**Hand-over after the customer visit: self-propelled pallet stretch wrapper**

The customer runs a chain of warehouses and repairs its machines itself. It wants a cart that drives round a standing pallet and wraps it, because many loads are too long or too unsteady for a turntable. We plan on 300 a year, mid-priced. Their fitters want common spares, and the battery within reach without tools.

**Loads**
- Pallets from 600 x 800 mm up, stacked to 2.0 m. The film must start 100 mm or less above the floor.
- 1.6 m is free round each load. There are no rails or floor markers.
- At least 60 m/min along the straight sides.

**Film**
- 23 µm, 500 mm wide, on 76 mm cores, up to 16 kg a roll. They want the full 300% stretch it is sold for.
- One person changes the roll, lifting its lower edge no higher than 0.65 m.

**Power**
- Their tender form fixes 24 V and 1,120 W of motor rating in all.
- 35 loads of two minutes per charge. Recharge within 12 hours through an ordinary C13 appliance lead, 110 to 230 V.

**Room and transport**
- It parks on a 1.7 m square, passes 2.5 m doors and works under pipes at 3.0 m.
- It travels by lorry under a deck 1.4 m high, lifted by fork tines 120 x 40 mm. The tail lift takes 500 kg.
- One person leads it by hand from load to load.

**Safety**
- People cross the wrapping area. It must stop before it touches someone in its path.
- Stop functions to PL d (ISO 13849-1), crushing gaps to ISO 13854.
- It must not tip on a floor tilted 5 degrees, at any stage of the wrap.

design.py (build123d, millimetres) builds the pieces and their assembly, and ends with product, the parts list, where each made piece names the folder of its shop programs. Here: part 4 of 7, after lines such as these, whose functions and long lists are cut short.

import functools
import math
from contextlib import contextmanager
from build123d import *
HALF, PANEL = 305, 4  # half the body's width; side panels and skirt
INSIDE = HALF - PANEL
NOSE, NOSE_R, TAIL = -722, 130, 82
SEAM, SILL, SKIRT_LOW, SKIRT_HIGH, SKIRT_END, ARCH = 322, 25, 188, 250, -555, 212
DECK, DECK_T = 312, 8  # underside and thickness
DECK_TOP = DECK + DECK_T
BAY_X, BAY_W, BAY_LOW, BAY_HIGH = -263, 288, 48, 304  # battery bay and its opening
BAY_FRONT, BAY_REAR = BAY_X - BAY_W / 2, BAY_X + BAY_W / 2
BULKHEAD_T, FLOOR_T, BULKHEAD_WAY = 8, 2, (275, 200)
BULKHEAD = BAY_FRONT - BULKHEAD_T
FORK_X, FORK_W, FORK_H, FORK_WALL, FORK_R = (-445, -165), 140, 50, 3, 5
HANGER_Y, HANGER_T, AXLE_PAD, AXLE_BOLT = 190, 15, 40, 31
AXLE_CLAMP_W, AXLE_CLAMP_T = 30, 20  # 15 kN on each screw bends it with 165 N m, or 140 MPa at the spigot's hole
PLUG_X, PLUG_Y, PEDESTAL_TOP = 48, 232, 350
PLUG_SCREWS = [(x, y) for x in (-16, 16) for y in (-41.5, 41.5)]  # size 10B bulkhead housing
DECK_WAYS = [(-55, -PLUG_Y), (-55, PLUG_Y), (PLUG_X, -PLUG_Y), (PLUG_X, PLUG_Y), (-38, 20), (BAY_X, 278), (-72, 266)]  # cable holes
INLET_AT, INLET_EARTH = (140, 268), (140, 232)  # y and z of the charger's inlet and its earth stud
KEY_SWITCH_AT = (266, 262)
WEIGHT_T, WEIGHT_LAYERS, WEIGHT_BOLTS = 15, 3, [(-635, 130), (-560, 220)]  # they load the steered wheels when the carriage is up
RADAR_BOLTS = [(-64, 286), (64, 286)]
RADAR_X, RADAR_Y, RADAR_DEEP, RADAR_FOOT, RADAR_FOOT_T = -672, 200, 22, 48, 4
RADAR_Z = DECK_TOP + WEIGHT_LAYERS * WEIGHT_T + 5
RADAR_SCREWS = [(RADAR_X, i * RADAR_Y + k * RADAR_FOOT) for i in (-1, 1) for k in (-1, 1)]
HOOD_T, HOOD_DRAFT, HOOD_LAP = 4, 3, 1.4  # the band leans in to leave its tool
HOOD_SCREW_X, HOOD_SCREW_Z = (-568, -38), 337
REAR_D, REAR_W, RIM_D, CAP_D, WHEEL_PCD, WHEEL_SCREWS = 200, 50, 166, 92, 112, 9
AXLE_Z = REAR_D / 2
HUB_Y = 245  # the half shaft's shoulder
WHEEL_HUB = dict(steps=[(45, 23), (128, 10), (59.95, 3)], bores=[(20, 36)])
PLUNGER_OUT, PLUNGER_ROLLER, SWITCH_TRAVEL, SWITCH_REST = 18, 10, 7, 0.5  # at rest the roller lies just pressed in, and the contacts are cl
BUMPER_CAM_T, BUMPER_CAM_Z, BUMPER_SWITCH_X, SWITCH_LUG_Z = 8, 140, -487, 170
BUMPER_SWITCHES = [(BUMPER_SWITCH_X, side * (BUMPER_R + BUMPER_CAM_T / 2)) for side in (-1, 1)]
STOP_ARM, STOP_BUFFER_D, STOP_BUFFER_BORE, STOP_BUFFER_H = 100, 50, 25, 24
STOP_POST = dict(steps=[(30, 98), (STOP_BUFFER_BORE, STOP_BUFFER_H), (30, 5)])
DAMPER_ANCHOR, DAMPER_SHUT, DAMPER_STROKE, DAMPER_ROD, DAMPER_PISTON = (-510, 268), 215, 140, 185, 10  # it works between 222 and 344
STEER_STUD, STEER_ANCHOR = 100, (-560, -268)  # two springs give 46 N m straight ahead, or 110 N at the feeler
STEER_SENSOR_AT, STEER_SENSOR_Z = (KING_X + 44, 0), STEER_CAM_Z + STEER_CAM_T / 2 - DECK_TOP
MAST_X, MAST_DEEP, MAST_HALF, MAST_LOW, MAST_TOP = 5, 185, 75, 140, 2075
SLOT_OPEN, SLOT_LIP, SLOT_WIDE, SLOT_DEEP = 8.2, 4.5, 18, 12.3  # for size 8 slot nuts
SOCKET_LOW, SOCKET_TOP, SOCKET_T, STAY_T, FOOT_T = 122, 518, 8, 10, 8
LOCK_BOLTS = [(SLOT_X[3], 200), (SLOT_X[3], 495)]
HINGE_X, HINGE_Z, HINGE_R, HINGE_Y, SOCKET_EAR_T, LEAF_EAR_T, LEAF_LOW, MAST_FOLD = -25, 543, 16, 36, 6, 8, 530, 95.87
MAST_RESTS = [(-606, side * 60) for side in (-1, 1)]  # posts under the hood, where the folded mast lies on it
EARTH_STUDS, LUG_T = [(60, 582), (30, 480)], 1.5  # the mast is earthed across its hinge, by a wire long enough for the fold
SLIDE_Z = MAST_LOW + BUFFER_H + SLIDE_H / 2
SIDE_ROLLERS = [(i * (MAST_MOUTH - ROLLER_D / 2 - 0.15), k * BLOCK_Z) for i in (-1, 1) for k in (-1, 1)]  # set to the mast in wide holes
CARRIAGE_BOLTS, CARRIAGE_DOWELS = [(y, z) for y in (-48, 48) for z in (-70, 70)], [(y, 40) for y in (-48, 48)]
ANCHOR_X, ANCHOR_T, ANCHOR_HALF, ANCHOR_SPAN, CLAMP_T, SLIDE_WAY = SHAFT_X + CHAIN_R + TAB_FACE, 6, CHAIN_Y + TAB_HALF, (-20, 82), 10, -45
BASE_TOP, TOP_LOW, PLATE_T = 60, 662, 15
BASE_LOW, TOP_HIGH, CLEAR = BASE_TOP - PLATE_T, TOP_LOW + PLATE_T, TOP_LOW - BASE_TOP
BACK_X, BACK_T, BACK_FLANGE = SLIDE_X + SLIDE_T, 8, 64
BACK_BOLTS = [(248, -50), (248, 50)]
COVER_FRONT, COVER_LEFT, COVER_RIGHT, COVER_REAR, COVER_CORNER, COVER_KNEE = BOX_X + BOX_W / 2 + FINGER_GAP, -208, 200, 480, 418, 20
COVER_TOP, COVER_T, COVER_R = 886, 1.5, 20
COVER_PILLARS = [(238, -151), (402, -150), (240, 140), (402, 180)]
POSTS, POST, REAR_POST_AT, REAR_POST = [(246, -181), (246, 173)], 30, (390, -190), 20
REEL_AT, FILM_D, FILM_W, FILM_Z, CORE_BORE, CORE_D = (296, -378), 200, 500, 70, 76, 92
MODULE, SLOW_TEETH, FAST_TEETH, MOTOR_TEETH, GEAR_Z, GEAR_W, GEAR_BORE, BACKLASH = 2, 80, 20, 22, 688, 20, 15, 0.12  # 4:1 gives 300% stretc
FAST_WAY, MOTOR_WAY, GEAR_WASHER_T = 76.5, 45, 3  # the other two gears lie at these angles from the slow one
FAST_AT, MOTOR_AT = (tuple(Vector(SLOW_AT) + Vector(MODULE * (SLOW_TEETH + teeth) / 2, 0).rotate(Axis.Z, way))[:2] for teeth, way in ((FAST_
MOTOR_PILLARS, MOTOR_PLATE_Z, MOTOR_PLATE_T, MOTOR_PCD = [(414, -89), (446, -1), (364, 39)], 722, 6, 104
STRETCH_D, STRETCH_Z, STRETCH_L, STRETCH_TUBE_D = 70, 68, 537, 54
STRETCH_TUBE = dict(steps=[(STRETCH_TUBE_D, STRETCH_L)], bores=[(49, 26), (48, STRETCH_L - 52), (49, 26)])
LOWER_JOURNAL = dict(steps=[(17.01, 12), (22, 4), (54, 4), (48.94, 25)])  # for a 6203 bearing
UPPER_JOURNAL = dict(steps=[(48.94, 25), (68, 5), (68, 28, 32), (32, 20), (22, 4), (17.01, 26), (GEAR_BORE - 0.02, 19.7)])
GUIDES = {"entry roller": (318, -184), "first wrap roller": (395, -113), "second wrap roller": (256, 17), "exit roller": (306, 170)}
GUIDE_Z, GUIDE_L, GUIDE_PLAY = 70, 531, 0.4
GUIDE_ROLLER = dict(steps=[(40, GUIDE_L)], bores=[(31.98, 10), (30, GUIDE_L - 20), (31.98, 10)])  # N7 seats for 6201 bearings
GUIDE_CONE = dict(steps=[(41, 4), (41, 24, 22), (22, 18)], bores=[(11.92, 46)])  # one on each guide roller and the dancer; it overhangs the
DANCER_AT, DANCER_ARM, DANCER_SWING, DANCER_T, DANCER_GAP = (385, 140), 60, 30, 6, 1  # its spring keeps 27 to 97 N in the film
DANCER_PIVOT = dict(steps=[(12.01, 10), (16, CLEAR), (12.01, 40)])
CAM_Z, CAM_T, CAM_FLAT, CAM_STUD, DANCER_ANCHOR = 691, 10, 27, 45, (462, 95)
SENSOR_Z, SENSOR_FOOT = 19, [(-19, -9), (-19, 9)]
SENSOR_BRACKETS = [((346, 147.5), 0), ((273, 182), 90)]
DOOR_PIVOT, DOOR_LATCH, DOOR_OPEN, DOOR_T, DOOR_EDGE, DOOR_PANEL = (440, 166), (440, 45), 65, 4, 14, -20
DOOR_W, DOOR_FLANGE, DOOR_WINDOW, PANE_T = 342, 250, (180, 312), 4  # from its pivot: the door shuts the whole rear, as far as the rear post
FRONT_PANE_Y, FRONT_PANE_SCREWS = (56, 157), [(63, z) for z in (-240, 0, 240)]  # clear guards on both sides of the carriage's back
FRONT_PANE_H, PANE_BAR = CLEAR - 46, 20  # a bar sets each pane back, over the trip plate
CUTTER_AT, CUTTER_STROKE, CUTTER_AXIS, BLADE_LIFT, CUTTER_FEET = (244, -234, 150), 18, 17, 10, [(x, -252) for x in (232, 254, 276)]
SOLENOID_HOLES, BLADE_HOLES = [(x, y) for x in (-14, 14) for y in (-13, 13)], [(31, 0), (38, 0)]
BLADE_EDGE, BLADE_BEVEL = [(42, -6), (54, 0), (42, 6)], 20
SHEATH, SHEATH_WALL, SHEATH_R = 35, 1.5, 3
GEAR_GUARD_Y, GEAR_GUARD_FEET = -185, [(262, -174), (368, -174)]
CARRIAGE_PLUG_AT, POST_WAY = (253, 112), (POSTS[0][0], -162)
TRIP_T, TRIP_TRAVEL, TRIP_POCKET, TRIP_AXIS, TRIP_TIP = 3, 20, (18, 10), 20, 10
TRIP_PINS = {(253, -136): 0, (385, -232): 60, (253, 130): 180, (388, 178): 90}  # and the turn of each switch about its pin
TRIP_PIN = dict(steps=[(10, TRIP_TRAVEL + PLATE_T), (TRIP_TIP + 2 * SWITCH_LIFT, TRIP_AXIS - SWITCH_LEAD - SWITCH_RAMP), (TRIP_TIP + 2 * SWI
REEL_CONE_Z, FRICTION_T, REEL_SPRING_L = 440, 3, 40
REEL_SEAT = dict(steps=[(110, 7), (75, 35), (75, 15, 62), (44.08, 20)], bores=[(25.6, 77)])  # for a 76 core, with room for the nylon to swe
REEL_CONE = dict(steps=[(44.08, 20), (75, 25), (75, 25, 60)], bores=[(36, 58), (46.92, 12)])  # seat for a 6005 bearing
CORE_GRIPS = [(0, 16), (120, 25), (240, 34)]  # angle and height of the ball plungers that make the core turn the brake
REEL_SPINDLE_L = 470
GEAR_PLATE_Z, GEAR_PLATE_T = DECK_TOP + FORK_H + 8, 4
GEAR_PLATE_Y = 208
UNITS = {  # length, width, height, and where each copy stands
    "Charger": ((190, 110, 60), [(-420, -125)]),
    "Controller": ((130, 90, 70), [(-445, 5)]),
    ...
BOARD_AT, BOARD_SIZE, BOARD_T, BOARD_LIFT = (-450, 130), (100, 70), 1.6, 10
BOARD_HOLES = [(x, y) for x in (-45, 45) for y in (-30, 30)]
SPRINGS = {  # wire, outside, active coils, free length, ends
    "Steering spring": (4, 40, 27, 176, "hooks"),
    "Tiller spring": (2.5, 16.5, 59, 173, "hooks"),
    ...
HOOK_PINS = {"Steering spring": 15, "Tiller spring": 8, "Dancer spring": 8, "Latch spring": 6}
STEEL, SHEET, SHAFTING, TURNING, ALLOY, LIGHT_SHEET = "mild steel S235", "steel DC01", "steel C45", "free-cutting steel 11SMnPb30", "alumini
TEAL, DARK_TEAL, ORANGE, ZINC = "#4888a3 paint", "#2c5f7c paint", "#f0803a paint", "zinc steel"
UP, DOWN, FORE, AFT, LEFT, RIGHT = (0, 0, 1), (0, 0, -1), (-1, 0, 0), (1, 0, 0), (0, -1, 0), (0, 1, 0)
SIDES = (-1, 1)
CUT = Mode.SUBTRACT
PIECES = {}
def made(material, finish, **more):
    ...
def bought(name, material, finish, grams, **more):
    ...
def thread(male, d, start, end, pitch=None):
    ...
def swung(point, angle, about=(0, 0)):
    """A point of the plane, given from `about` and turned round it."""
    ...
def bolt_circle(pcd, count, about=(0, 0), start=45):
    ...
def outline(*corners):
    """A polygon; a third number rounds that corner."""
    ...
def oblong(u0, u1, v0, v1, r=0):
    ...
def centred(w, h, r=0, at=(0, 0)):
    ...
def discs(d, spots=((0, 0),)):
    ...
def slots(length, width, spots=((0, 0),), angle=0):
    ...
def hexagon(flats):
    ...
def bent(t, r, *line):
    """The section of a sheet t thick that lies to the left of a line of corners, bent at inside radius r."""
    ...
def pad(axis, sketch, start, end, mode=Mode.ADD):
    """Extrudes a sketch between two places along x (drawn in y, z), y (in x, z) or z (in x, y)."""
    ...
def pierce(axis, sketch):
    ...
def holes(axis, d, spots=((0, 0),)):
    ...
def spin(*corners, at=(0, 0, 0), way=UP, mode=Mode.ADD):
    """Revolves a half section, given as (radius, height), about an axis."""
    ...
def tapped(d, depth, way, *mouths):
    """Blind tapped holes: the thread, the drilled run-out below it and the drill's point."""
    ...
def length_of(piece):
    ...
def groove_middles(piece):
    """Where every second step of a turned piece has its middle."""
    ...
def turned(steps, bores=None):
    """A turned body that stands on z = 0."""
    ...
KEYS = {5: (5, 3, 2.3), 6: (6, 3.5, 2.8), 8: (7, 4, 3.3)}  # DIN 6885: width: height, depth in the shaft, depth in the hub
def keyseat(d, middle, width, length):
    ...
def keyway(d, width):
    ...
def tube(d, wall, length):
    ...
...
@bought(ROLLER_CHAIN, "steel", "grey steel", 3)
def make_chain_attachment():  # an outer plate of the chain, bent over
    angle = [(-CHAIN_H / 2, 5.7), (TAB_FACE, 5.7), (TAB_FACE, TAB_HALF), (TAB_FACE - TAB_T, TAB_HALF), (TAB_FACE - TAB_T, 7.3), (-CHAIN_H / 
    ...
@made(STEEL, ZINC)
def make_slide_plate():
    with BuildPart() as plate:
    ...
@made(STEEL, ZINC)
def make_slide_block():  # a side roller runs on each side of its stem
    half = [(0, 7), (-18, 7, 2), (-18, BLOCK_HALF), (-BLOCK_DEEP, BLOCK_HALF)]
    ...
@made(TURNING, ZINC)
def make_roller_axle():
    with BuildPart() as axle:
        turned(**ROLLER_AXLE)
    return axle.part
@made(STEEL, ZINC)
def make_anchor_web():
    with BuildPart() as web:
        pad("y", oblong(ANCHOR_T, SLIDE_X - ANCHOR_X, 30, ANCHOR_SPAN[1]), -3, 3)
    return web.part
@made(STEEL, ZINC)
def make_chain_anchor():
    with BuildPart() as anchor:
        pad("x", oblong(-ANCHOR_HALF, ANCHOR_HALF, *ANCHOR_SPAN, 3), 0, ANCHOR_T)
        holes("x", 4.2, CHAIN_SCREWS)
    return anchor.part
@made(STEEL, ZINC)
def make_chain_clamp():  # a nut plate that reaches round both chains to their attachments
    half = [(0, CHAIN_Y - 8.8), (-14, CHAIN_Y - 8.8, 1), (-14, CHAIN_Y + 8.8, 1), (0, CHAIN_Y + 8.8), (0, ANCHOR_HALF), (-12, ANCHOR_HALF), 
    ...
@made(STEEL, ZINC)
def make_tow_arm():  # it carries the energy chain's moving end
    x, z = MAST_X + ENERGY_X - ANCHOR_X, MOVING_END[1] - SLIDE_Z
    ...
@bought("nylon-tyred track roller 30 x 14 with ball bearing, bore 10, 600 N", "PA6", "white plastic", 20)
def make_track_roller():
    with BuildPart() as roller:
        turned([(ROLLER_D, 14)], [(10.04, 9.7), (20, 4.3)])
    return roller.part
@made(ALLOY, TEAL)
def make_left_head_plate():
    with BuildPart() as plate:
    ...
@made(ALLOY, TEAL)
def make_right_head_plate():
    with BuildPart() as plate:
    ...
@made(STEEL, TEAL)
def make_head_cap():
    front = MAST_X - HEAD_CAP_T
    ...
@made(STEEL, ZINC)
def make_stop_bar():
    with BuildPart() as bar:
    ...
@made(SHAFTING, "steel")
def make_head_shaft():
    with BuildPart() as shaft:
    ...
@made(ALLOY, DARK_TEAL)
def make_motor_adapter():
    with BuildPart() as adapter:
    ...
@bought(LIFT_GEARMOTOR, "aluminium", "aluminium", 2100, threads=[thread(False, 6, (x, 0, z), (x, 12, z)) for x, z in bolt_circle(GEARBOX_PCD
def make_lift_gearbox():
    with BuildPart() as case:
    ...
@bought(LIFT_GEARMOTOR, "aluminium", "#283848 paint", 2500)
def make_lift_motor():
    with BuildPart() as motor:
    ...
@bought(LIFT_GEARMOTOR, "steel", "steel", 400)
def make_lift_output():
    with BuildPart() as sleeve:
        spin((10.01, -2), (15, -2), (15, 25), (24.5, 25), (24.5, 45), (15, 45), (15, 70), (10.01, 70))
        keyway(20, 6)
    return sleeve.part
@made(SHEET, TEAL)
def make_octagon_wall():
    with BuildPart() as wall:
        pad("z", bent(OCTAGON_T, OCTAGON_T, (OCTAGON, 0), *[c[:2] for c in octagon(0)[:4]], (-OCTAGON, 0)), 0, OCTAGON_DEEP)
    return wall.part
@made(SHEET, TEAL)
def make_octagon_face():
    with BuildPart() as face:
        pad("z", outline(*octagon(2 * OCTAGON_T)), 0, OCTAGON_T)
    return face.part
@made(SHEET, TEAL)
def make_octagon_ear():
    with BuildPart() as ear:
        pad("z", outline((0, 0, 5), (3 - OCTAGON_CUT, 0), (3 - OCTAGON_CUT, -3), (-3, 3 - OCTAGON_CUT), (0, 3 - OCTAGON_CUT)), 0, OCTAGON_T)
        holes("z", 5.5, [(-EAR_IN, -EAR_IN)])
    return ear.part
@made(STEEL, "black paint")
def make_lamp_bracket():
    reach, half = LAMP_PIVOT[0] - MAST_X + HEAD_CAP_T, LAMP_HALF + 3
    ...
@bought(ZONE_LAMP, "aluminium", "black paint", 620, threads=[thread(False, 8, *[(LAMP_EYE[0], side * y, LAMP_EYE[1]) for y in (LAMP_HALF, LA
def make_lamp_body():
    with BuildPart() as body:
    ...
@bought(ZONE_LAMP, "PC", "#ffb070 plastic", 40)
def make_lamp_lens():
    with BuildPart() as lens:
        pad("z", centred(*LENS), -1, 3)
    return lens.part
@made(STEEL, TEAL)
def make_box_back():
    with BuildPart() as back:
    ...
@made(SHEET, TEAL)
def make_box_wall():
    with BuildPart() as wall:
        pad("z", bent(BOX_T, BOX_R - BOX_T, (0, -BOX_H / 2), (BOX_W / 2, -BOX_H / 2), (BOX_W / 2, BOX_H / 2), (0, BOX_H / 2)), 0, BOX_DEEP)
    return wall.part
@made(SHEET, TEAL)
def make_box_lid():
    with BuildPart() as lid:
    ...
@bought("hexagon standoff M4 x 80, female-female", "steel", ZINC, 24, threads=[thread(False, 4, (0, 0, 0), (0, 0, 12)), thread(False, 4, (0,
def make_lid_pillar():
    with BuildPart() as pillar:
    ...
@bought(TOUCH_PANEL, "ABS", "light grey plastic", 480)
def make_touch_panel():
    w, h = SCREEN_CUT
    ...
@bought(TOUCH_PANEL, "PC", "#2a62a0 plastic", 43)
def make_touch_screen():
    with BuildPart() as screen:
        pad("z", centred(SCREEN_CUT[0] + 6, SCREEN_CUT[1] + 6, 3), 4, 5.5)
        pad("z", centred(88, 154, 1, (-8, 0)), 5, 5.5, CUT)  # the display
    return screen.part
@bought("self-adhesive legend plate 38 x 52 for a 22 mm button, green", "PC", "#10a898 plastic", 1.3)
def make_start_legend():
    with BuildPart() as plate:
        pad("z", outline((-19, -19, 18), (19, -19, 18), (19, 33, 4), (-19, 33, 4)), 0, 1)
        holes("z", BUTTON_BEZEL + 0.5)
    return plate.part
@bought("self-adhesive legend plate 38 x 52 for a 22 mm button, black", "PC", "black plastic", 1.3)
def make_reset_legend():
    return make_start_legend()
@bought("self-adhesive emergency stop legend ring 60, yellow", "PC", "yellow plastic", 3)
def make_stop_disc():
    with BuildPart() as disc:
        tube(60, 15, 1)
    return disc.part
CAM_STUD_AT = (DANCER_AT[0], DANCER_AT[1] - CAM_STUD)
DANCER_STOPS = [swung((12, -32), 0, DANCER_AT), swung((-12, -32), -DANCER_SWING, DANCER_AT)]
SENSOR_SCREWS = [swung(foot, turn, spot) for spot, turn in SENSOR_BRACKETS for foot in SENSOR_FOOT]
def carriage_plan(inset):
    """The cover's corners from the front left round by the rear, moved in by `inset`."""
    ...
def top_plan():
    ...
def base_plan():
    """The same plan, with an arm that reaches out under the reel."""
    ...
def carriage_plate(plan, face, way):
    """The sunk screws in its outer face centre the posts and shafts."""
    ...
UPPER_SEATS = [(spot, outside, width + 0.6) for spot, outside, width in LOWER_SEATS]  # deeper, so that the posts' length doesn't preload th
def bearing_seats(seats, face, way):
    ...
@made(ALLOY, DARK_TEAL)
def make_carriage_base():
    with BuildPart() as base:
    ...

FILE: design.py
@made(ALLOY, DARK_TEAL, threads=[thread(False, 8, (*DANCER_ANCHOR, 0), (*DANCER_ANCHOR, -PLATE_T))])
def make_carriage_top():
    with BuildPart() as plate:
        carriage_plate(top_plan(), 0, UP)
        bearing_seats(UPPER_SEATS, -PLATE_T, 1)
        holes("z", 6.6, COVER_PILLARS)
        holes("z", 6, MOTOR_PILLARS)
        holes("z", DOWEL_HOLE, DANCER_STOPS)
        holes("z", 8, [DANCER_ANCHOR])
        holes("z", 4, SENSOR_SCREWS + GEAR_GUARD_FEET)
        holes("z", 25, [CARRIAGE_PLUG_AT])
        holes("z", 11, [POST_WAY])
    return plate.part


@made(LIGHT_SHEET, TEAL)
def make_carriage_back():
    x, y = GUIDES["second wrap roller"]
    with BuildPart() as back:
        pad("y", bent(BACK_T, 14, (BACK_FLANGE, CLEAR), (0, CLEAR), (0, 0), (BACK_FLANGE, 0)), -70, 70)
        holes("z", 8, [(x - BACK_X, y) for x, y in BACK_BOLTS])
        pierce("z", slots(2 * (BACK_X + BACK_FLANGE - x) + 14, 14, [(BACK_FLANGE, y)]))  # round the wrap roller's shaft
        holes("x", 9, [(y, SLIDE_Z - BASE_TOP + z) for y, z in CARRIAGE_BOLTS])
        holes("x", 8.1, [(y, SLIDE_Z - BASE_TOP + z) for y, z in CARRIAGE_DOWELS])
        holes("x", 18, [(y, SLIDE_Z - BASE_TOP + z) for y, z in SIDE_ROLLERS])  # the side rollers are set through these
        holes("x", 44, [(0, SLIDE_Z - BASE_TOP + SLIDE_WAY)])  # the cable's plug passes
        holes("x", 4, [(side * y, CLEAR / 2 + z) for y, z in FRONT_PANE_SCREWS for side in SIDES])
        pierce("x", slots(60, 10, [(side * 50, 520) for side in SIDES], 90))
    return back.part


def post(section, d, length):
    pad("z", section, 0, length)
    tapped(d, 2.5 * d, UP, (0, 0, 0))
    tapped(d, 2.5 * d, DOWN, (0, 0, length))


@made(ALLOY, DARK_TEAL)
def make_front_post():
    with BuildPart() as bar:
        post(centred(POST, POST), 8, CLEAR)
    return bar.part


@made(ALLOY, DARK_TEAL)
def make_rear_post():
    with BuildPart() as bar:
        post(centred(REAR_POST, REAR_POST), 8, CLEAR)
    return bar.part


@made(ALLOY, "aluminium")
def make_cover_pillar():
    with BuildPart() as bar:
        post(hexagon(13), 6, COVER_TOP - COVER_T - TOP_HIGH)
    return bar.part


@made(ALLOY, "aluminium")
def make_stretch_tube():
    with BuildPart() as core:
        turned(**STRETCH_TUBE)
    return core.part


@made("rubber NBR", "black rubber")
def make_stretch_sleeve():
    with BuildPart() as sleeve:
        tube(STRETCH_D, (STRETCH_D - STRETCH_TUBE_D) / 2 - 0.05, STRETCH_L)
    return sleeve.part


@made(SHAFTING, "blackened steel")
def make_lower_journal():
    with BuildPart() as journal:
        turned(**LOWER_JOURNAL)
    return journal.part


JOURNAL_Z = STRETCH_Z + STRETCH_L - UPPER_JOURNAL["steps"][0][1]
JOURNAL_KEY = (GEAR_BORE, GEAR_Z + GEAR_W / 2 - JOURNAL_Z, 5, 16)


@made(SHAFTING, "blackened steel")
def make_upper_journal():
    with BuildPart() as journal:
        turned(**UPPER_JOURNAL)
        keyseat(*JOURNAL_KEY)
        tapped(5, 12, DOWN, (0, 0, length_of(UPPER_JOURNAL)))
    return journal.part


def gear_blank(teeth, bore=GEAR_BORE):
    return dict(steps=[(MODULE * (teeth + 2), GEAR_W)], bores=[(bore, GEAR_W)])

def gear(teeth):
    with BuildPart() as wheel:
        turned(**gear_blank(teeth))
        pad("z", gear_teeth(teeth), 0, GEAR_W, Mode.INTERSECT)
        keyway(GEAR_BORE, 5)
    return wheel.part


@made(SHAFTING, "steel")
def make_slow_gear():
    return gear(SLOW_TEETH)


@made(SHAFTING, "steel")
def make_fast_gear():
    return gear(FAST_TEETH)


@made(SHAFTING, "steel")
def make_motor_gear():
    return gear(MOTOR_TEETH)


@made(STEEL, ZINC)
def make_gear_washer():
    with BuildPart() as washer:
        pad("z", discs(24), 0, GEAR_WASHER_T)
        holes("z", 5.5)
    return washer.part


FILM_GEARMOTOR = "brushless gear motor 24 V 280 W with Hall sensors, gearbox 10:1, 300 rpm, 8 N m, frame 90"
FILM_MOTOR_Z = MOTOR_PLATE_Z + MOTOR_PLATE_T
FILM_SHAFT_END = GEAR_Z + 0.3 - FILM_MOTOR_Z
FILM_SHAFT_KEY = (GEAR_BORE, GEAR_Z + GEAR_W / 2 - FILM_MOTOR_Z, 5, 16)


@bought(FILM_GEARMOTOR, "aluminium", "#283848 paint", 3400, threads=[thread(False, 6, (x, y, 0), (x, y, 14)) for x, y in bolt_circle(MOTOR_PCD, 4)])
def make_film_motor():
    with BuildPart() as case:
        pad("z", centred(90, 90, 6), 0, 60)
        pad("z", centred(86, 86, 18), 60, 144)
        pad("z", discs(40), -3, 0)
        pad("z", discs(18.1), -3, 31, CUT)
        pad("z", discs(31), 9.9, 20.1, CUT)
        pad("z", discs(6, bolt_circle(MOTOR_PCD, 4)), 0, 14, CUT)
    return case.part


@bought(FILM_GEARMOTOR, "steel", "steel", 200, threads=[thread(False, 5, (0, 0, FILM_SHAFT_END), (0, 0, FILM_SHAFT_END + 14))])
def make_film_motor_shaft():
    shoulder = GEAR_Z + GEAR_W - FILM_MOTOR_Z
    with BuildPart() as shaft:
        spin((0, 30), (9, 30), (9, 20), (15, 20), (15, 10), (9, 10), (9, shoulder), (GEAR_BORE / 2, shoulder), (GEAR_BORE / 2, FILM_SHAFT_END), (0, FILM_SHAFT_END))
        keyseat(*FILM_SHAFT_KEY)
        pad("z", discs(5), FILM_SHAFT_END, FILM_SHAFT_END + 14, CUT)
    return shaft.part


@made(STEEL, ZINC)
def make_motor_plate():
    with BuildPart() as plate:
        pad("z", outline((-48, -48, 8), (22, -78, 8), (44, -78, 8), (74, 16, 8), (74, 40, 8), (-12, 76, 8), (-48, 76, 8)), 0, MOTOR_PLATE_T)
        holes("z", 40.3)
        holes("z", 6.6, bolt_circle(MOTOR_PCD, 4) + [(x - MOTOR_AT[0], y - MOTOR_AT[1]) for x, y in MOTOR_PILLARS])
    return plate.part


@made(SHEET, "black paint")
def make_gear_guard():  # it stands between the cover's hand hold and the gears
    with BuildPart() as guard:
        pad("x", bent(1.5, 1.5, (GEAR_GUARD_Y, COVER_TOP - TOP_HIGH - 6), (GEAR_GUARD_Y, 0), (GEAR_GUARD_Y + 17, 0)), COVER_FRONT + 7, COVER_CORNER)
        holes("z", 4.5, GEAR_GUARD_FEET)
    return guard.part


@made(STEEL, ZINC)
def make_motor_pillar():
    with BuildPart() as pillar:
        tube(14, 3.5, MOTOR_PLATE_Z - TOP_HIGH)
    return pillar.part


@made(ALLOY, "aluminium")
def make_guide_roller():
    with BuildPart() as roller:
        turned(**GUIDE_ROLLER)
    return roller.part


def guide_axle(inset):
    """A fixed shaft that stops `inset` short of each plate, with a DIN 471 groove outside each bearing."""
    below, above = GUIDE_Z - BASE_TOP - inset - 1.1, TOP_LOW - GUIDE_Z - GUIDE_L - GUIDE_PLAY - inset - 1.1
    return dict(steps=[(12, below), (11.5, 1.1), (12, GUIDE_L + GUIDE_PLAY), (11.5, 1.1), (12, above)])


GUIDE_SHAFT, DANCER_SHAFT = guide_axle(0), guide_axle(DANCER_GAP + DANCER_T)


def fixed_shaft(sizes):
    with BuildPart() as shaft:
        turned(**sizes)
        tapped(6, 14, UP, (0, 0, 0))
        tapped(6, 14, DOWN, (0, 0, length_of(sizes)))
    return shaft.part


@made(SHAFTING, "steel")
def make_guide_shaft():
    return fixed_shaft(GUIDE_SHAFT)


@made(SHAFTING, "steel")
def make_dancer_shaft():
    return fixed_shaft(DANCER_SHAFT)


@made("acetal (POM)", "black plastic")
def make_guide_cone():
    with BuildPart() as cone:
        turned(**GUIDE_CONE)
    return cone.part


@made("structural steel S355", ZINC)
def make_dancer_pivot():
    with BuildPart() as pivot:
        turned(**DANCER_PIVOT)
        holes("y", 4.1, [(0, CAM_Z + CAM_T / 2 - BASE_TOP + BEARINGS[6201][2])])
    return pivot.part


@made(STEEL, ZINC)
def make_dancer_arm():
    with BuildPart() as arm:
        pad("z", slots(DANCER_ARM + 30, 30, [(0, -DANCER_ARM / 2)], 90), -DANCER_T, 0)
        holes("z", 16.2)
        with Locations((0, -DANCER_ARM)):
            CounterSinkHole(3.3, 6.75, counter_sink_angle=90)
    return arm.part


@made(STEEL, ZINC)
def make_dancer_cam():
    with BuildPart() as cam:
        pad("z", discs(40, [(0, 8)]), 0, CAM_T)
        pad("z", slots(CAM_STUD + 18, 16, [(0, -CAM_STUD / 2)], 90), 0, CAM_T)
        pierce("z", oblong(-20, 20, CAM_FLAT, 30))
        holes("z", 12.05)
        holes("z", 8, [(0, -CAM_STUD)])
        pad("y", discs(4.1, [(0, CAM_T / 2)]), 0, CAM_FLAT, CUT)  # a cross screw pins it to the pivot
        tapped(4, 16, LEFT, (0, 0, CAM_T / 2))
    return cam.part


@made("spring steel", "steel")
def make_dancer_spring():
    return hooked_coil("Dancer spring", (DANCER_ANCHOR, CAM_STUD_AT))


def sensor_angle(height):
    with BuildPart() as bracket:
        pad("y", bent(3, 3, (-26, 0), (0, 0), (0, height + 13)), -16, 16)
        holes("x", 12, [(0, height)])
        holes("z", 4.5, SENSOR_FOOT)
    return bracket.part


@made(STEEL, ZINC)
def make_sensor_bracket():
    return sensor_angle(SENSOR_Z)


@made(STEEL, ZINC)
def make_steering_bracket():
    return sensor_angle(STEER_SENSOR_Z)


DOOR_GAP, LATCH_ARM = WASHERS[10][2], DOOR_LATCH[1] - DOOR_PIVOT[1]
DOOR_H = CLEAR - DOOR_GAP - 1
DOOR_PANE_SCREWS = [(y, z) for y in (9 - DOOR_WINDOW[0], -9 - DOOR_WINDOW[1]) for z in (50, DOOR_H / 2, DOOR_H - 50)]


@made(LIGHT_SHEET, TEAL, threads=[thread(False, 12, (0, LATCH_ARM, 0), (0, LATCH_ARM, DOOR_T), 1.5)])
def make_threading_door():
    with BuildPart() as door:
        pad("y", bent(DOOR_T, 5, (DOOR_EDGE, DOOR_H), (DOOR_PANEL, DOOR_H), (DOOR_PANEL, 0), (DOOR_EDGE, 0)), -DOOR_FLANGE, DOOR_EDGE)
        pierce("z", outline((DOOR_EDGE, LATCH_ARM - 20), (DOOR_EDGE, -DOOR_FLANGE), (4, -DOOR_FLANGE)))  # the flanges keep within the base
        pad("x", oblong(-DOOR_W, -DOOR_FLANGE, 10, DOOR_H - 10), DOOR_PANEL, DOOR_PANEL + DOOR_T)
        holes("z", 10.3)
        pad("z", discs(12, [(0, LATCH_ARM)]), 0, DOOR_T, CUT)
        pierce("x", oblong(-DOOR_WINDOW[1], -DOOR_WINDOW[0], 32, DOOR_H - 32, 8))
        holes("x", 4, DOOR_PANE_SCREWS)
    return door.part


@made("PC", "clear")
def make_door_pane():
    with BuildPart() as pane:
        pad("x", oblong(-18 - DOOR_WINDOW[1], 18 - DOOR_WINDOW[0], 16, DOOR_H - 16, 5), 0, PANE_T)
        holes("x", 5, DOOR_PANE_SCREWS)
    return pane.part


@made("PC", "clear")
def make_front_pane():
    with BuildPart() as pane:
        pad("x", oblong(*FRONT_PANE_Y, -FRONT_PANE_H / 2, FRONT_PANE_H / 2, 5), 0, PANE_T)
        holes("x", 5, FRONT_PANE_SCREWS)
    return pane.part


@made(ALLOY, DARK_TEAL)
def make_pane_bar():
    with BuildPart() as bar:
        pad("x", centred(10, FRONT_PANE_H, 0, FRONT_PANE_SCREWS[1]), 0, PANE_BAR)
        holes("x", 4.5, FRONT_PANE_SCREWS)
    return bar.part


@bought("cable tie 3.6 x 200", "PA6", "black plastic", 0.7, flexible=True)
def make_cable_tie():
    half = POST / 2
    with BuildPart() as tie:
        pad("z", outline((-half - 1, -half - 1, 1), (half + 1, -half - 1, 1), (half + 1, half + 1, 1), (3, half + 9.5, 3), (-3, half + 9.5, 3), (-half - 1, half + 1, 1)), -1.8, 1.8)
        pad("z", centred(4, 6, 0, (half + 2, 8)), -3, 3)  # its head
        pierce("z", outline((-half, -half), (half, -half), (half, half), (2.8, half + 8.5, 2), (-2.8, half + 8.5, 2), (-half, half)))
    return tie.part


@made(STEEL, DARK_TEAL)
def make_cutter_bracket():
    x, y, z = CUTTER_AT
    with BuildPart() as bracket:
        pad("x", bent(3, 3, (-27, 0), (0, 0), (0, 124)), -25, 48)
        holes("y", 4.5, [(a, z - BASE_TOP + b) for a, b in SOLENOID_HOLES])
        holes("z", 5.5, [(a - x, b - y) for a, b in CUTTER_FEET])
    return bracket.part


@made(STEEL, DARK_TEAL)
def make_cutter_sheath():  # a slice of square tube that covers the resting blade
    middle, inside = (SHEATH / 2, 0), SHEATH - 2 * SHEATH_WALL
    with BuildPart() as sheath:
        pad("x", centred(SHEATH, SHEATH, SHEATH_R, middle), 28, BLADE_EDGE[1][0] + 1.5)
        pierce("x", centred(inside, inside, SHEATH_R - SHEATH_WALL, middle))
    return sheath.part


@bought("aluminium round spacer M3 x 10, plain, outside 6", "aluminium", "aluminium", 0.5)
def make_cutter_spacer():
    with BuildPart() as spacer:
        tube(6, 1.4, BLADE_LIFT)
    return spacer.part


SOLENOID = "push solenoid 24 V 20 W with return spring, frame 50 x 36 x 32, stroke 18"


@bought(SOLENOID, "steel", ZINC, 210, threads=[thread(False, 4, (x, y, 0), (x, y, 7)) for x, y in SOLENOID_HOLES])
def make_solenoid():
    with BuildPart() as frame:
        pad("z", centred(50, 36, 2), 0, 32)
        pad("z", discs(4, SOLENOID_HOLES), 0, 7, CUT)
        holes("x", 8.1, [(0, CUTTER_AXIS)])
        pad("x", centred(12.2, 12.2, 1, (0, CUTTER_AXIS)), -20, CUTTER_STROKE, CUT)
    return frame.part


@bought(SOLENOID, "steel", "steel", 48, threads=[thread(False, 3, (x, y, CUTTER_AXIS), (x, y, CUTTER_AXIS - 4)) for x, y in BLADE_HOLES])
def make_solenoid_plunger():
    with BuildPart() as plunger:
        pad("x", discs(8, [(0, CUTTER_AXIS)]), -40, 42)
        pad("x", centred(12, 12, 1, (0, CUTTER_AXIS)), -20, 0)
        pad("z", oblong(27, 50, -5, 5), CUTTER_AXIS, 2 * CUTTER_AXIS, CUT)
        holes("z", 3, BLADE_HOLES)
    return plunger.part


def blade_blank():
    with BuildPart() as blank:
        pad("z", outline((27, 6), (27, -6), *BLADE_EDGE), 0, 1)
        holes("z", 3.2, BLADE_HOLES)
    return blank.part


@made("stainless steel 420", "stainless steel")
def make_cutter_blade():
    run = 1 / math.tan(math.radians(BLADE_BEVEL))
    with BuildPart() as blade:
        add(blade_blank())
        for a, b in zip(BLADE_EDGE, BLADE_EDGE[1:]):
            along = (Vector(b) - Vector(a)).normalized()
            extrude(Plane(Vector(a), x_dir=along.rotate(Axis.Z, 90), z_dir=along) * outline((0, 0), (run, 1), (0, 1)), 30, both=True, mode=CUT)
    return blade.part


@made(SHEET, DARK_TEAL)
def make_trip_plate():
    with BuildPart() as plate:
        pad("z", base_plan(), 0, TRIP_T)
        holes("z", 5.5, TRIP_PINS)
    return plate.part


@made(TURNING, ZINC)
def make_trip_pin():
    with BuildPart() as pin:
        turned(**TRIP_PIN)
        tapped(5, 12, UP, (0, 0, 0))
    return pin.part


@made("spring steel", "steel")
def make_trip_spring():
    return coil("Trip spring", TRIP_TRAVEL + TRIP_POCKET[1])


REEL_SPINDLE = dict(steps=[(25, REEL_SPINDLE_L)])


@made(SHAFTING, "steel")
def make_reel_spindle():
    with BuildPart() as spindle:
        turned(**REEL_SPINDLE)
        tapped(10, 20, UP, (0, 0, 0))
        tapped(10, 20, DOWN, (0, 0, REEL_SPINDLE_L))
    return spindle.part


@bought("friction disc 90 x 26 x 3", "phenolic laminate", "brown plastic", 25)
def make_friction_disc():
    with BuildPart() as disc:
        tube(90, 32, FRICTION_T)
    return disc.part


@made("PA6", "black plastic")
def make_reel_seat():
    with BuildPart() as seat:
        turned(**REEL_SEAT)
        for turn, z in CORE_GRIPS:
            spin((0, -40), (5.1, -40), (5.1, 0), (6, 0), (6, 40), (0, 40), at=(0, 0, z), way=(*swung((1, 0), turn), 0), mode=CUT)  # the far half lets the screwdriver in
    return seat.part


@made("PA6", "black plastic")
def make_reel_cone():
    with BuildPart() as cone:
        turned(**REEL_CONE)
    return cone.part


REEL_TUBE_Z = BASE_TOP + FRICTION_T + length_of(REEL_SEAT) - REEL_SEAT["steps"][-1][1]
REEL_TUBE = dict(steps=[(50, REEL_CONE_Z - REEL_TUBE_Z)], bores=[(44, 21), (42, REEL_CONE_Z - REEL_TUBE_Z - 42), (44, 21)])


@made(ALLOY, "aluminium")
def make_reel_tube():
    with BuildPart() as spacer:
        turned(**REEL_TUBE)
    return spacer.part


@made("spring steel", "steel")
def make_reel_spring():
    return coil("Reel spring", REEL_SPRING_L)


@bought("extra large washer ISO 7094 M10", "steel", ZINC, 19)
def make_reel_washer():
    with BuildPart() as washer:
        tube(34, 11.5, 3)
    return washer.part


FILM = "stretch film roll 500 x 200 on a 76 core"


@bought(FILM, "LDPE", "#cfe8f6 plastic", 11400, prop=True)
def make_film_roll():
    with BuildPart() as roll:
        spin((CORE_D / 2, 0), (FILM_D / 2, 0, 4), (FILM_D / 2, FILM_W, 4), (CORE_D / 2, FILM_W))
    return roll.part


@bought(FILM, "card", "#b0a898 paint", 800, prop=True)
def make_film_core():
    with BuildPart() as core:
        tube(CORE_D, (CORE_D - CORE_BORE) / 2, FILM_W + 6)
    return core.part


def cover_wall(*corners):
    pad("z", bent(COVER_T, COVER_R - COVER_T, *[c[:2] for c in corners]), 0, COVER_TOP - COVER_T - TOP_LOW)


COVER_SEAMS = [(COVER_FRONT, 0), (COVER_REAR, 100)]
HAND_HOLD, HAND_HOLD_AT = (88, 20), (338, 121)


@made(LIGHT_SHEET, ORANGE)
def make_left_cover_wall():
    with BuildPart() as wall:
        cover_wall(COVER_SEAMS[0], *carriage_plan(0)[:3], COVER_SEAMS[1])
        pad("y", slots(38, 5, [(x, 158 + 15 * k) for x in (308, 368) for k in range(4)]), COVER_LEFT, COVER_LEFT + 5, CUT)  # vents
        pad("y", slots(*HAND_HOLD, [HAND_HOLD_AT]), COVER_LEFT, COVER_LEFT + 5, CUT)  # hand hold
    return wall.part


@made(LIGHT_SHEET, ORANGE)
def make_right_cover_wall():
    with BuildPart() as wall:
        cover_wall(COVER_SEAMS[1], *carriage_plan(0)[3:], COVER_SEAMS[0])
        holes("y", 11, [(SENSOR_BRACKETS[1][0][0], PLATE_T + SENSOR_Z)])
    return wall.part


COVER_PLUG_AT = (320, -135)


@made(LIGHT_SHEET, ORANGE)
def make_cover_top():
    with BuildPart() as top:
        pad("z", outline(*carriage_plan(0)), -COVER_T, 0)
        holes("z", 6.6, COVER_PILLARS)
        holes("z", 60, [COVER_PLUG_AT])
        holes("z", 11, bolt_circle(106, 2, COVER_PLUG_AT, 90))
    return top.part


@bought("snap-in hole plug 60", "PP", "#e8743a plastic", 8)
def make_cover_plug():
    with BuildPart() as plug:
        spin((0, 1.2), (33, 1.2), (34, 0), (29.9, 0), (29.9, -COVER_T), (30.5, -COVER_T), (29.5, -8), (28.7, -8), (28.7, 0), (0, 0))
    return plug.part


ROUND_CONNECTOR = "hybrid circular connector, shell 36, M25 panel thread, 4 contacts of 30 A and 20 for signals, keyed, with latching ring"


def connector_key(mode):
    pad("z", oblong(14, 17, -2, 2), -12, -3, mode)


@bought(ROUND_CONNECTOR, "zinc", "nickel", 90, threads=[thread(True, 25, (0, 0, 0), (0, 0, PLATE_T), 1.5)])
def make_carriage_socket():
    with BuildPart() as socket:
        spin((0, -12), (15, -12), (15, -3), (18, -3), (18, 0), (12.5, 0), (12.5, PLATE_T), (10, PLATE_T), (10, PLATE_T + 15), (0, PLATE_T + 15))
        connector_key(Mode.ADD)
    return socket.part


@bought(ROUND_CONNECTOR, "zinc", "nickel", 120)
def make_carriage_plug():
    with BuildPart() as plug:
        spin((0, -12), (15, -12), (15, -3), (18, -3), (18, -18), (14, -18), (14, -42, 6), (0, -42))
        connector_key(CUT)
        pad("y", discs(20, [(0, -30)]), -28, 0)  # the cable leaves sideways, through its clamp
    return plug.part


# ---------------------------------------------------------------- Electrics


def unit_feet(name, spot=(0, 0)):
    return [(spot[0] + side * (UNITS[name][0][0] / 2 + 6), spot[1]) for side in SIDES]


GEAR_PLATE_BOLTS = [(x, side * GEAR_PLATE_Y) for side in SIDES for x in FORK_X]
BOARD_SCREWS = [(BOARD_AT[0] + x, BOARD_AT[1] + y) for x, y in BOARD_HOLES]
UNIT_SCREWS = [foot for name, (_, spots) in UNITS.items() for spot in spots for foot in unit_feet(name, spot)]


@made(LIGHT_SHEET, "aluminium")
def make_electrical_plate():
    with BuildPart() as plate:
        pad("z", oblong(-540, -62, -222, 222, 8), 0, GEAR_PLATE_T)
        holes("z", 5.5, GEAR_PLATE_BOLTS)
        holes("z", 4, UNIT_SCREWS)
        holes("z", 3, BOARD_SCREWS)
    return plate.part


@made(STEEL, DARK_TEAL)
def make_plate_boss():
    with BuildPart() as button:
        tube(16, 5.5, GEAR_PLATE_Z - DECK_TOP - FORK_H)
    return button.part


def unit(name, fins=0):
    """A boxed unit on a base with two feet; its keyed plug stands along the middle of its top."""
    length, width, high = UNITS[name][0]
    with BuildPart() as box:
        pad("z", centred(length + 24, width, 3), 0, 3)
        pad("z", centred(length, width, 3), 3, high - 8)
        if fins:
            with Locations((0, 0, high - 8)):
                with GridLocations(length / (fins + 1), 0, fins, 1):
                    Box(5, 2 * width, 10, mode=CUT)
        pad("z", centred(0.8 * length, 16, 1), high - 14, high)
        holes("z", 4.5, unit_feet(name))
    return box.part


@bought("onboard battery charger 110 to 230 V, 24 V 15 A, fused, with drive inhibit contacts", "aluminium", "aluminium", 2000)
def make_charger():
    return unit("Charger", 12)


@bought("PLC 24 V 8 W, 16 inputs, 12 outputs, 4 analogue", "ABS", "light grey plastic", 450)
def make_controller():
    return unit("Controller")


@bought("DC converter 18 to 36 V in, 24 V 4 A out, fused", "aluminium", "aluminium", 220)
def make_converter():
    return unit("Converter", 5)


@bought("brushless traction driver 24 V, 70 A peak, with brake output, enable input and Hall signal output", "aluminium", "black paint", 800)
def make_traction_driver():
    return unit("Traction driver", 10)


@bought("brushless motor driver 24 V, 40 A peak, with brake output, enable input and Hall signal output", "aluminium", "black paint", 330)
def make_motor_driver():
    return unit("Motor driver", 8)


@bought("DC contactor 100 A with mirror contact, coil 24 V 8 W with varistor", "PA6", "black plastic", 420)
def make_contactor():
    return unit("Contactor")


@bought("strip fuse 100 A in its holder", "PA6", "red plastic", 90)
def make_main_fuse():
    return unit("Main fuse")


@bought("blade fuse block with feed stud, fuses 7.5 A and 20 A", "PA6", "black plastic", 70)
def make_supply_fuses():  # for the key switch and the charger
    return unit("Supply fuses")


@bought("blade fuse block with feed stud, fuses 25 A and 20 A", "PA6", "black plastic", 70)
def make_motor_fuses():  # for the lift and film drivers
    return unit("Motor fuses")


@bought("configurable safety relay 24 V 6 W, PL d: 24 safe inputs, a 4 to 20 mA input, 8 safe outputs, muting, hold-to-run, speed and direction monitor for two motors",
        "PA6", "yellow plastic", 560)
def make_safety_relay():
    return unit("Safety relay")


@bought("plug-in terminal strip, two tiers, 32 poles", "PA6", "grey plastic", 120)
def make_terminal_strip():  # it hands each group of stop contacts to its own pair of the safety relay's inputs
    return unit("Terminal strip")


@made("FR4", "green")
def make_interface_board():
    with BuildPart() as board:
        pad("z", centred(*BOARD_SIZE), 0, BOARD_T)
        holes("z", 3.2, BOARD_HOLES)
    return board.part


@bought("hexagon standoff M3 x 10, male and female", "brass", "brass", 2, threads=[thread(True, 3, (0, 0, 0), (0, 0, -6)), thread(False, 3, (0, 0, BOARD_LIFT), (0, 0, 3))])
def make_board_pillar():
    with BuildPart() as pillar:
        pad("z", hexagon(5.5), 0, BOARD_LIFT)
        shank(3, 6)
        pad("z", discs(3), 3, BOARD_LIFT, CUT)
    return pillar.part


@made(STEEL, ZINC)
def make_radar_bracket():  # its two wings reach over the nose weights
    middle = RADAR_X - NOSE - PANEL
    with BuildPart() as bracket:
        pad("y", bent(4, 4, (middle + RADAR_DEEP / 2, RADAR_Z), (22, RADAR_Z), (0, RADAR_Z - 32), (0, RADAR_BOLTS[0][1] - 14)), -78, 78)
        pad("z", centred(RADAR_DEEP, 2 * (RADAR_Y + RADAR_FOOT + 7), 6, (middle, 0)), RADAR_Z - 4, RADAR_Z)
        holes("x", 9, RADAR_BOLTS)
        holes("z", 4, [(middle, y) for _, y in RADAR_SCREWS])
    return bracket.part


@bought("safety radar 24 GHz, range 4 m, two switched fields, two safe outputs, response 0.1 s, 24 V 2 W; it looks through the plastic hood", "PBT", "black plastic", 120)
def make_radar():
    with BuildPart() as radar:
        pad("z", centred(RADAR_DEEP, 2 * RADAR_FOOT + 12, 4), 0, RADAR_FOOT_T)
        pad("z", centred(RADAR_DEEP, 80, 4), RADAR_FOOT_T, 56)
        holes("z", 4.5, [(0, side * RADAR_FOOT) for side in SIDES])
    return radar.part


MAST_CONNECTOR = "heavy-duty connector size 10B, modular, 6 contacts of 40 A and 25 for signals, keyed, with lever latch"


@bought(MAST_CONNECTOR, "aluminium", "#86b4c8 paint", 130)
def make_mast_socket():
    with BuildPart() as socket:
        pad("z", centred(43, 93, 4), 0, 4)
        pad("z", centred(38, 68, 4), 4, 26)
        holes("z", 4.5, PLUG_SCREWS)
    return socket.part


@bought(MAST_CONNECTOR, "aluminium", "#86b4c8 paint", 170)
def make_mast_plug():
    with BuildPart() as plug:
        pad("z", centred(43, 73, 5), 26, 72)
        fillet(plug.edges().group_by(Axis.Z)[-1], 4)
        for side in SIDES:
            pad("z", oblong(-24, 24, side * 18, side * 37.8, 2), 26, 38)  # latch lever
            pad("x", discs(7, [(side * 24, 34)]), -27, 27)  # its roller
        pad("z", discs(31), 72, 92)  # gland
    return plug.part


# ---------------------------------------------------------------- Links, places and the order of assembly

PLACES, BODIES, JOINS, JOINTS, STOPS, LOOPS, COUPLES, FOLLOWERS, COILS, ORDER = {}, {}, [], [], [], [], [], [], [], []
BENCHES = [ORDER]
STANDARDS = {
    "Cap screw": ("M{}x{}", "ISO4762 M{}x{}"), "Button screw": ("M{}x{}", "ISO7380 M{}x{}"), "Countersunk screw": ("M{}x{}", "ISO10642 M{}x{}"),
    "Set screw": ("M{}x{}", "ISO4026 M{}x{}"), "Bolt": ("M{}x{}", "ISO4017 M{}x{}"), "Threaded rod": ("M{}x{}", "ROD M{}x{}"),
    "Nut": ("M{}", "ISO4032 M{}"), "Lock nut": ("M{}", "ISO10511 M{}"), "Thin nut": ("M{}x{}", "ISO4035 M{}x{}"), "Washer": ("M{}", "ISO7089 M{}"),
    "Inner ring": ("{}", "BEARING {}"), "Outer ring": ("{}", "BEARING {}"),
    "Circlip": ("{}", "shaft circlip DIN 471 {}"), "Key": ("{}x{}", "parallel key DIN6885 A, {} wide, {} long"), "Shoulder screw": ("{}x{}", "shoulder screw {} x {}, ISO 7379, 12.9"),
}

def standard(kind, *size):
    """Enters a standard part of that size in the parts list, and gives its name."""
    label, sold_as = (form.format(*size) for form in STANDARDS[kind])
    entry = PIECES.setdefault(f"{kind} {label}", {"bought": sold_as})
    if sold_as[0].islower():
        entry.update(material="spring steel" if kind == "Circlip" else "steel", finish="steel")
    if sold_as.startswith("ISO"):
        entry["finish"] = "zinc steel"
    if kind == "Circlip":
        entry["flexible"] = True
    if kind == "Shoulder screw":
        m, reach = SHOULDER_SCREWS[size[0]][:2]
        entry["threads"] = [thread(True, m, (0, 0, 0), (0, 0, -reach))]
    return f"{kind} {label}"


def facing(point, way, x=None):
    """A place whose z axis points that way."""
    return Plane(point, x_dir=x or (RIGHT if abs(way[0]) > 0.9 else AFT), z_dir=way).location


def join(how, first, second):
    """Joins copies in pairs, or several to one."""
    count = max(len(first), len(second))
    JOINS.extend([first[k % len(first)], second[k % len(second)], how] for k in range(count))


def sideways(side):
    return (0, side, 0)


def level(z, spots):
    return [(x, y, z) for x, y in spots]


def abeam(y, spots):
    return [(x, y, z) for x, z in spots]


def athwart(x, spots):
    return [(x, y, z) for y, z in spots]


HERE = [(0, 0, 0)]


class Link:
    """What moves as one, with the frame in which its pieces are placed."""

    def __init__(self, name, frame=Location()):
        self.name, self.frame = name, frame
        BODIES.setdefault(name, [])

    def within(self, place):
        return Link(self.name, self.frame * place)

    def point(self, p):
        return [round(c, 3) for c in (self.frame * Pos(p)).position]

    def way(self, w):
        return [round(c, 6) for c in ((self.frame * Pos(w)).position - self.frame.position).normalized()]

    def via(self, *corners):
        """Corners of a cable's way on this link; a fourth number is the bend's radius there."""
        return [(self.name, Vector(self.point(c[:3])), c[3:]) for c in corners]

    def joint(self, name, kind, at, axis, **more):
        JOINTS.append({"name": name, "type": kind, "on": self.name, "moves": name, "at": self.point(at), "axis": self.way(axis), **more})
        return Link(name, self.frame)

    def stop(self, at, first, second):
        STOPS.append({"joint": self.name, "at": at, "between": [first[0], second[0]]})

    def place(self, piece, spots=HERE):
        places = PLACES.setdefault(piece, [])
        copies = [f"{piece}-{len(places) + k + 1}" for k in range(len(spots))]
        places += [self.frame * (spot if isinstance(spot, Location) else Pos(spot)) for spot in spots]
        BODIES[self.name] += copies
        return copies

    def put(self, copies, way=UP, travel=60):
        """`way` is where they come from, a word for what is fitted in place, or a list of (way, distance) from their place outward."""
        if isinstance(way, str):
            words = {"in_place": way}
        elif isinstance(way, list):
            words = {"path": [[c * distance for c in self.way(move)] for move, distance in way]}
        else:
            words = {"from": self.way(way), "travel": travel} if BENCHES[-1] else {}
        BENCHES[-1].append({"put": copies, **words})
        return copies

    def mount(self, piece, spots=HERE, way=UP, travel=60):
        """Puts on copies of a piece, or of the several parts of one bought unit."""
        return self.put([copy for part in ([piece] if isinstance(piece, str) else piece) for copy in self.place(part, spots)], way, travel)

    def fasten(self, kind, size, points, way=UP, travel=None):
        """Puts on standard parts along their own axes."""
        reach = size[-1] + (18 if kind == "Shoulder screw" else 5)
        return self.mount(standard(kind, *size), [facing(p, way) for p in points], way, travel or max(reach, 25))

    def bearing(self, number, z, outer, way, travel=40):
        """A ball bearing on the z axis with its inner ring on this link; gives both rings."""
        rings = self.place(standard("Inner ring", number), [(0, 0, z)]), outer.place(standard("Outer ring", number), [(0, 0, z)])
        self.put(rings[0] + rings[1], way, travel)
        return rings

    def spring(self, piece, start, other, end, way, travel=40, across=None):
        """A coil from a point of this link to a point of another, both given in this link's frame."""
        copy = self.mount(piece, [Plane(start, x_dir=across, z_dir=Vector(end) - Vector(start)).location], way, travel)
        COILS.append({"copy": copy[0], "from": [self.name, self.point(start)], "to": [other, self.point(end)]})

    def hook_on(self, piece, start, other, end, pins, way):
        """A tension spring round two pins that point along `pins`."""
        along = (Vector(end) - Vector(start)).normalized()
        beyond = along * (HOOK_PINS[piece] + SPRINGS[piece][0]) / 2
        self.spring(piece, Vector(start) - beyond, other, Vector(end) + beyond, way, across=along.cross(Vector(pins)))

    @contextmanager
    def group(self, name, way=UP, travel=60):
        """What is put inside is built aside, and then goes on as one."""
        BENCHES.append([])
        yield
        steps = BENCHES.pop()
        BENCHES[-1].append({"group": name, "steps": steps})
        self.put(["@" + name], way, travel)


chassis = Link("chassis")


def slot_nuts(points, way):
    """Slides nuts into the mast's slots from above, under points on its face."""
    for p in sorted(points, key=lambda p: p[2]):
        mast.mount("Slot nut", [facing(Vector(p) - Vector(way) * SLOT_LIP, way, UP)], UP, MAST_TOP - p[2] + 20)


def latch(link, name, place, wall):
    """An index plunger, set so that its thread ends flush with a wall of that thickness."""
    link = link.within(place)
    pin = link.joint(name, "slide", (0, 0, 0), UP, range=[0, LATCH_TRAVEL], holds_by="hand")  # its own spring pushes it back
    with link.group(name, UP, 40):
        link.put(link.place("Latch body") + pin.place("Latch plunger"))
        link.mount(standard("Thin nut", 12, 1.5), [(0, 0, wall - LATCH_THREAD)], DOWN, 30)


def safety_switch(link, name, pieces, place, cam, way):
    """A switch whose roller a cam pushes in from the side, so that it sets no limit to the cam's stroke."""
    link = link.within(place)
    plunger = link.joint(name, "slide", (0, 0, 0), DOWN, range=[-SWITCH_REST, SWITCH_TRAVEL - SWITCH_REST]).place(pieces[1], [(0, 0, -SWITCH_REST)])
    link.put(link.place(pieces[0]) + plunger, way, 50)
    FOLLOWERS.append({"joint": name, "between": [plunger[0], cam], "toward": -1})


def weld_chassis():  # MIG fillet welds, in a jig
    deck = chassis.mount("Deck", [(0, 0, DECK)])
    walls = chassis.mount("Front bulkhead", [(BULKHEAD, 0, 0)], DOWN) + chassis.mount("Rear bulkhead", [(BAY_REAR, 0, 0)], DOWN)
    join("weld", walls, deck)
    hangers = chassis.mount("Axle hanger", [(0, side * HANGER_Y, 0) for side in SIDES], DOWN, 300)
    join("weld", hangers, deck)
    join("weld", hangers, walls[1:])
    with chassis.group("mast socket", AFT, 220):
        front = chassis.mount("Socket front", [(STAY_X, 0, 0)])
        cheeks = [chassis.mount("Socket cheek", [(0, side * (SOCKET_IN + SOCKET_T / 2), 0)], sideways(side))[0] for side in SIDES]
        join("weld", cheeks, front)
        for seat in chassis.mount("Mast seat", [(x, 0, SOCKET_LOW) for x in (MAST_X + 15, 162)], DOWN):
            join("weld", [seat], cheeks)
        join("weld", chassis.mount("Socket ear", [(0, side * (HINGE_Y - SOCKET_EAR_T / 2), 0) for side in SIDES]), front)
    join("weld", cheeks + front, deck)
    join("weld", cheeks, walls[1:])
    join("weld", chassis.mount("Floor", [(BAY_X, 0, SILL)], DOWN), walls)
    tails = chassis.mount("Tail plate", [(TAIL - PANEL, -INSIDE - SOCKET_OUT, 0)], AFT, 130) + chassis.mount("Inlet plate", [(TAIL - PANEL, 0, 0)], AFT, 130)
    join("weld", tails, deck)
    join("weld", tails, cheeks)
    sides = chassis.mount("Left side", [(0, -HALF, 0)], LEFT) + chassis.mount("Right side", [(0, INSIDE, 0)], RIGHT)
    for wall in walls + deck:
        join("weld", sides, [wall])
    join("weld", chassis.mount("Skirt", HERE, FORE, 200), deck + sides)
    tubes = chassis.mount("Fork tube", [(x, 0, DECK_TOP + FORK_H / 2) for x in FORK_X])
    join("weld", tubes, deck)
    join("weld", chassis.mount("Plate boss", level(DECK_TOP + FORK_H, GEAR_PLATE_BOLTS)), tubes)
    spots = [Pos(x, side * hood_side(HOOD_SCREW_Z), HOOD_SCREW_Z) * Rot(0, 0, 90 - 90 * side) for x in HOOD_SCREW_X for side in SIDES]
    lugs = chassis.mount("Hood lug", spots)
    join("weld", lugs, deck)
    for lug, (x, side) in zip(lugs, [(x, side) for x in HOOD_SCREW_X for side in SIDES]):
        join("weld", chassis.within(on_hood(x, HOOD_SCREW_Z, side)).mount("Weld nut", [facing((0, 0, -HOOD_T - 3), DOWN)], DOWN, 30), [lug])
    join("weld", chassis.mount("Plug pedestal", [(PLUG_X, side * PLUG_Y, DECK_TOP) for side in SIDES]), deck)
    join("weld", chassis.mount("Mast rest", level(DECK_TOP, MAST_RESTS)), deck)
    posts = chassis.mount("Stop post", [facing(p, DOWN) for p in level(DECK, POST_SPOTS)], DOWN, 300)
    join("weld", posts + chassis.mount("Spring post", [facing(p, DOWN) for p in level(DECK, (STEER_ANCHOR, DAMPER_ANCHOR))], DOWN, 300), deck)
    join("weld", chassis.mount("Switch lug", [(*spot, SWITCH_LUG_Z) for spot in BUMPER_SWITCHES], DOWN, 200), walls[:1])
    join("snap", chassis.mount("Stop buffer", level(DECK - groove_middles(STOP_POST)[0] - STOP_BUFFER_H / 2, POST_SPOTS), DOWN, 200), posts)
    join("snap", chassis.mount("Grommet", level(DECK, DECK_WAYS), DOWN, 20), deck)
    join("snap", chassis.mount("Grommet", [facing(abeam(SOCKET_OUT, [TONGUE_WAY])[0], LEFT)], RIGHT, 20), cheeks[1:])
    join("snap", chassis.mount("Grommet", [facing((BULKHEAD, *BULKHEAD_WAY), AFT)], FORE, 20), walls[:1])
    chassis.mount("Buffer", level(REST_TOP, MAST_RESTS))
    for side, cheek in zip(SIDES, cheeks):
        join("glue", chassis.mount("Socket shim", [facing(p, sideways(-side)) for p in abeam(side * SOCKET_IN, LOCK_BOLTS)], AFT), [cheek])
    for layer in range(WEIGHT_LAYERS):
        chassis.mount("Nose weight", [facing((0, 0, DECK_TOP + (layer + 0.5) * WEIGHT_T), (0, 0, side)) for side in SIDES])
    chassis.fasten("Cap screw", (8, 55), [(x, side * y, DECK_TOP + WEIGHT_LAYERS * WEIGHT_T) for x, y in WEIGHT_BOLTS for side in SIDES])


def fit_inlet():
    chassis.fasten("Button screw", (4, 12), [(TAIL, *INLET_EARTH)], AFT)
    chassis.mount("Earth lug", [facing((TAIL - PANEL, *INLET_EARTH), FORE, LEFT)], FORE, 30)
    chassis.fasten("Lock nut", (4,), [(TAIL - PANEL - LUG_T, *INLET_EARTH)], FORE)
    chassis.mount("Key switch", [facing((TAIL, *KEY_SWITCH_AT), AFT)], AFT)
    behind = [facing((TAIL - PANEL + BUTTON_PANEL, *KEY_SWITCH_AT), AFT)]
    chassis.mount("Key switch nut", behind, FORE, 30)
    chassis.mount("Key switch blocks", behind, FORE, 30)
    inlet = chassis.mount("Mains inlet", [facing((TAIL, *INLET_AT), AFT)], AFT)
    join("press", chassis.mount("Inlet boot", [facing((TAIL, *INLET_AT), AFT)], FORE, 40), inlet)
    chassis.fasten("Countersunk screw", (3, 8), [(TAIL + INLET_T + 0.16, INLET_AT[0] + y, INLET_AT[1]) for y in INLET_SCREWS], AFT)


def fit_traction():
    wheels = [chassis.joint(name, "hinge", (0, side * (HALF - REAR_W / 2), AXLE_Z), LEFT).within(facing((0, side * HUB_Y, AXLE_Z), sideways(side)))
              for side, name in zip(SIDES, ("left wheel", "right wheel"))]
    chassis.put(chassis.place("Transaxle", [(0, 0, AXLE_Z)]) + [wheel.place("Half shaft")[0] for wheel in wheels], DOWN, 220)
    low = AXLE_Z - AXLE_PAD / 2
    chassis.mount("Axle clamp", [(0, side * HANGER_Y, low) for side in SIDES], DOWN)
    chassis.fasten("Cap screw", (8, 40), [(i * AXLE_BOLT, k * HANGER_Y, low - AXLE_CLAMP_T) for i in SIDES for k in SIDES], DOWN)
    for wheel in wheels:
        fit_key(wheel, HALF_SHAFT_KEY)
        wheel.mount("Wheel hub", travel=80)
        wheel.fasten("Washer", (16,), [(0, 0, length_of(WHEEL_HUB))])
        wheel.fasten("Lock nut", (16,), [(0, 0, length_of(WHEEL_HUB) + WASHERS[16][2])])
        rim = wheel.mount(["Rear rim", "Rear tyre"], travel=80)
        wheel.fasten("Cap screw", (6, 25), level(48, bolt_circle(WHEEL_PCD, WHEEL_SCREWS, start=0)))
        join("snap", wheel.mount("Hub cap", [(0, 0, WHEEL_FACE - 1)]), rim[:1])


def fit_key(link, key):
    d, middle, width, length = key
    link.mount(standard("Key", width, length), [(d / 2 - KEYS[width][1], 0, middle)], AFT, 10)


def fit_sensor(link, bracket, sensor, proud, height):
    link.mount(bracket)
    link.fasten("Cap screw", (4, 12), level(3, SENSOR_FOOT))
    with link.group(sensor.lower(), FORE, 30):
        link.mount(sensor, [facing((proud, 0, height), AFT)])
        link.fasten("Thin nut", (12, 1), [(-3, 0, height)], FORE, 35)


def fit_bumper_pins():
    chassis.mount("Bumper pin", [facing(p, FORE) for p in athwart(BULKHEAD, BUMPER_PINS)], FORE, 30)
    chassis.mount(standard("Countersunk screw", 8, 25), [facing(p, AFT) for p in athwart(BAY_FRONT, BUMPER_PINS)], [(AFT, 60), (UP, 30), (LEFT, 2 * HALF)])
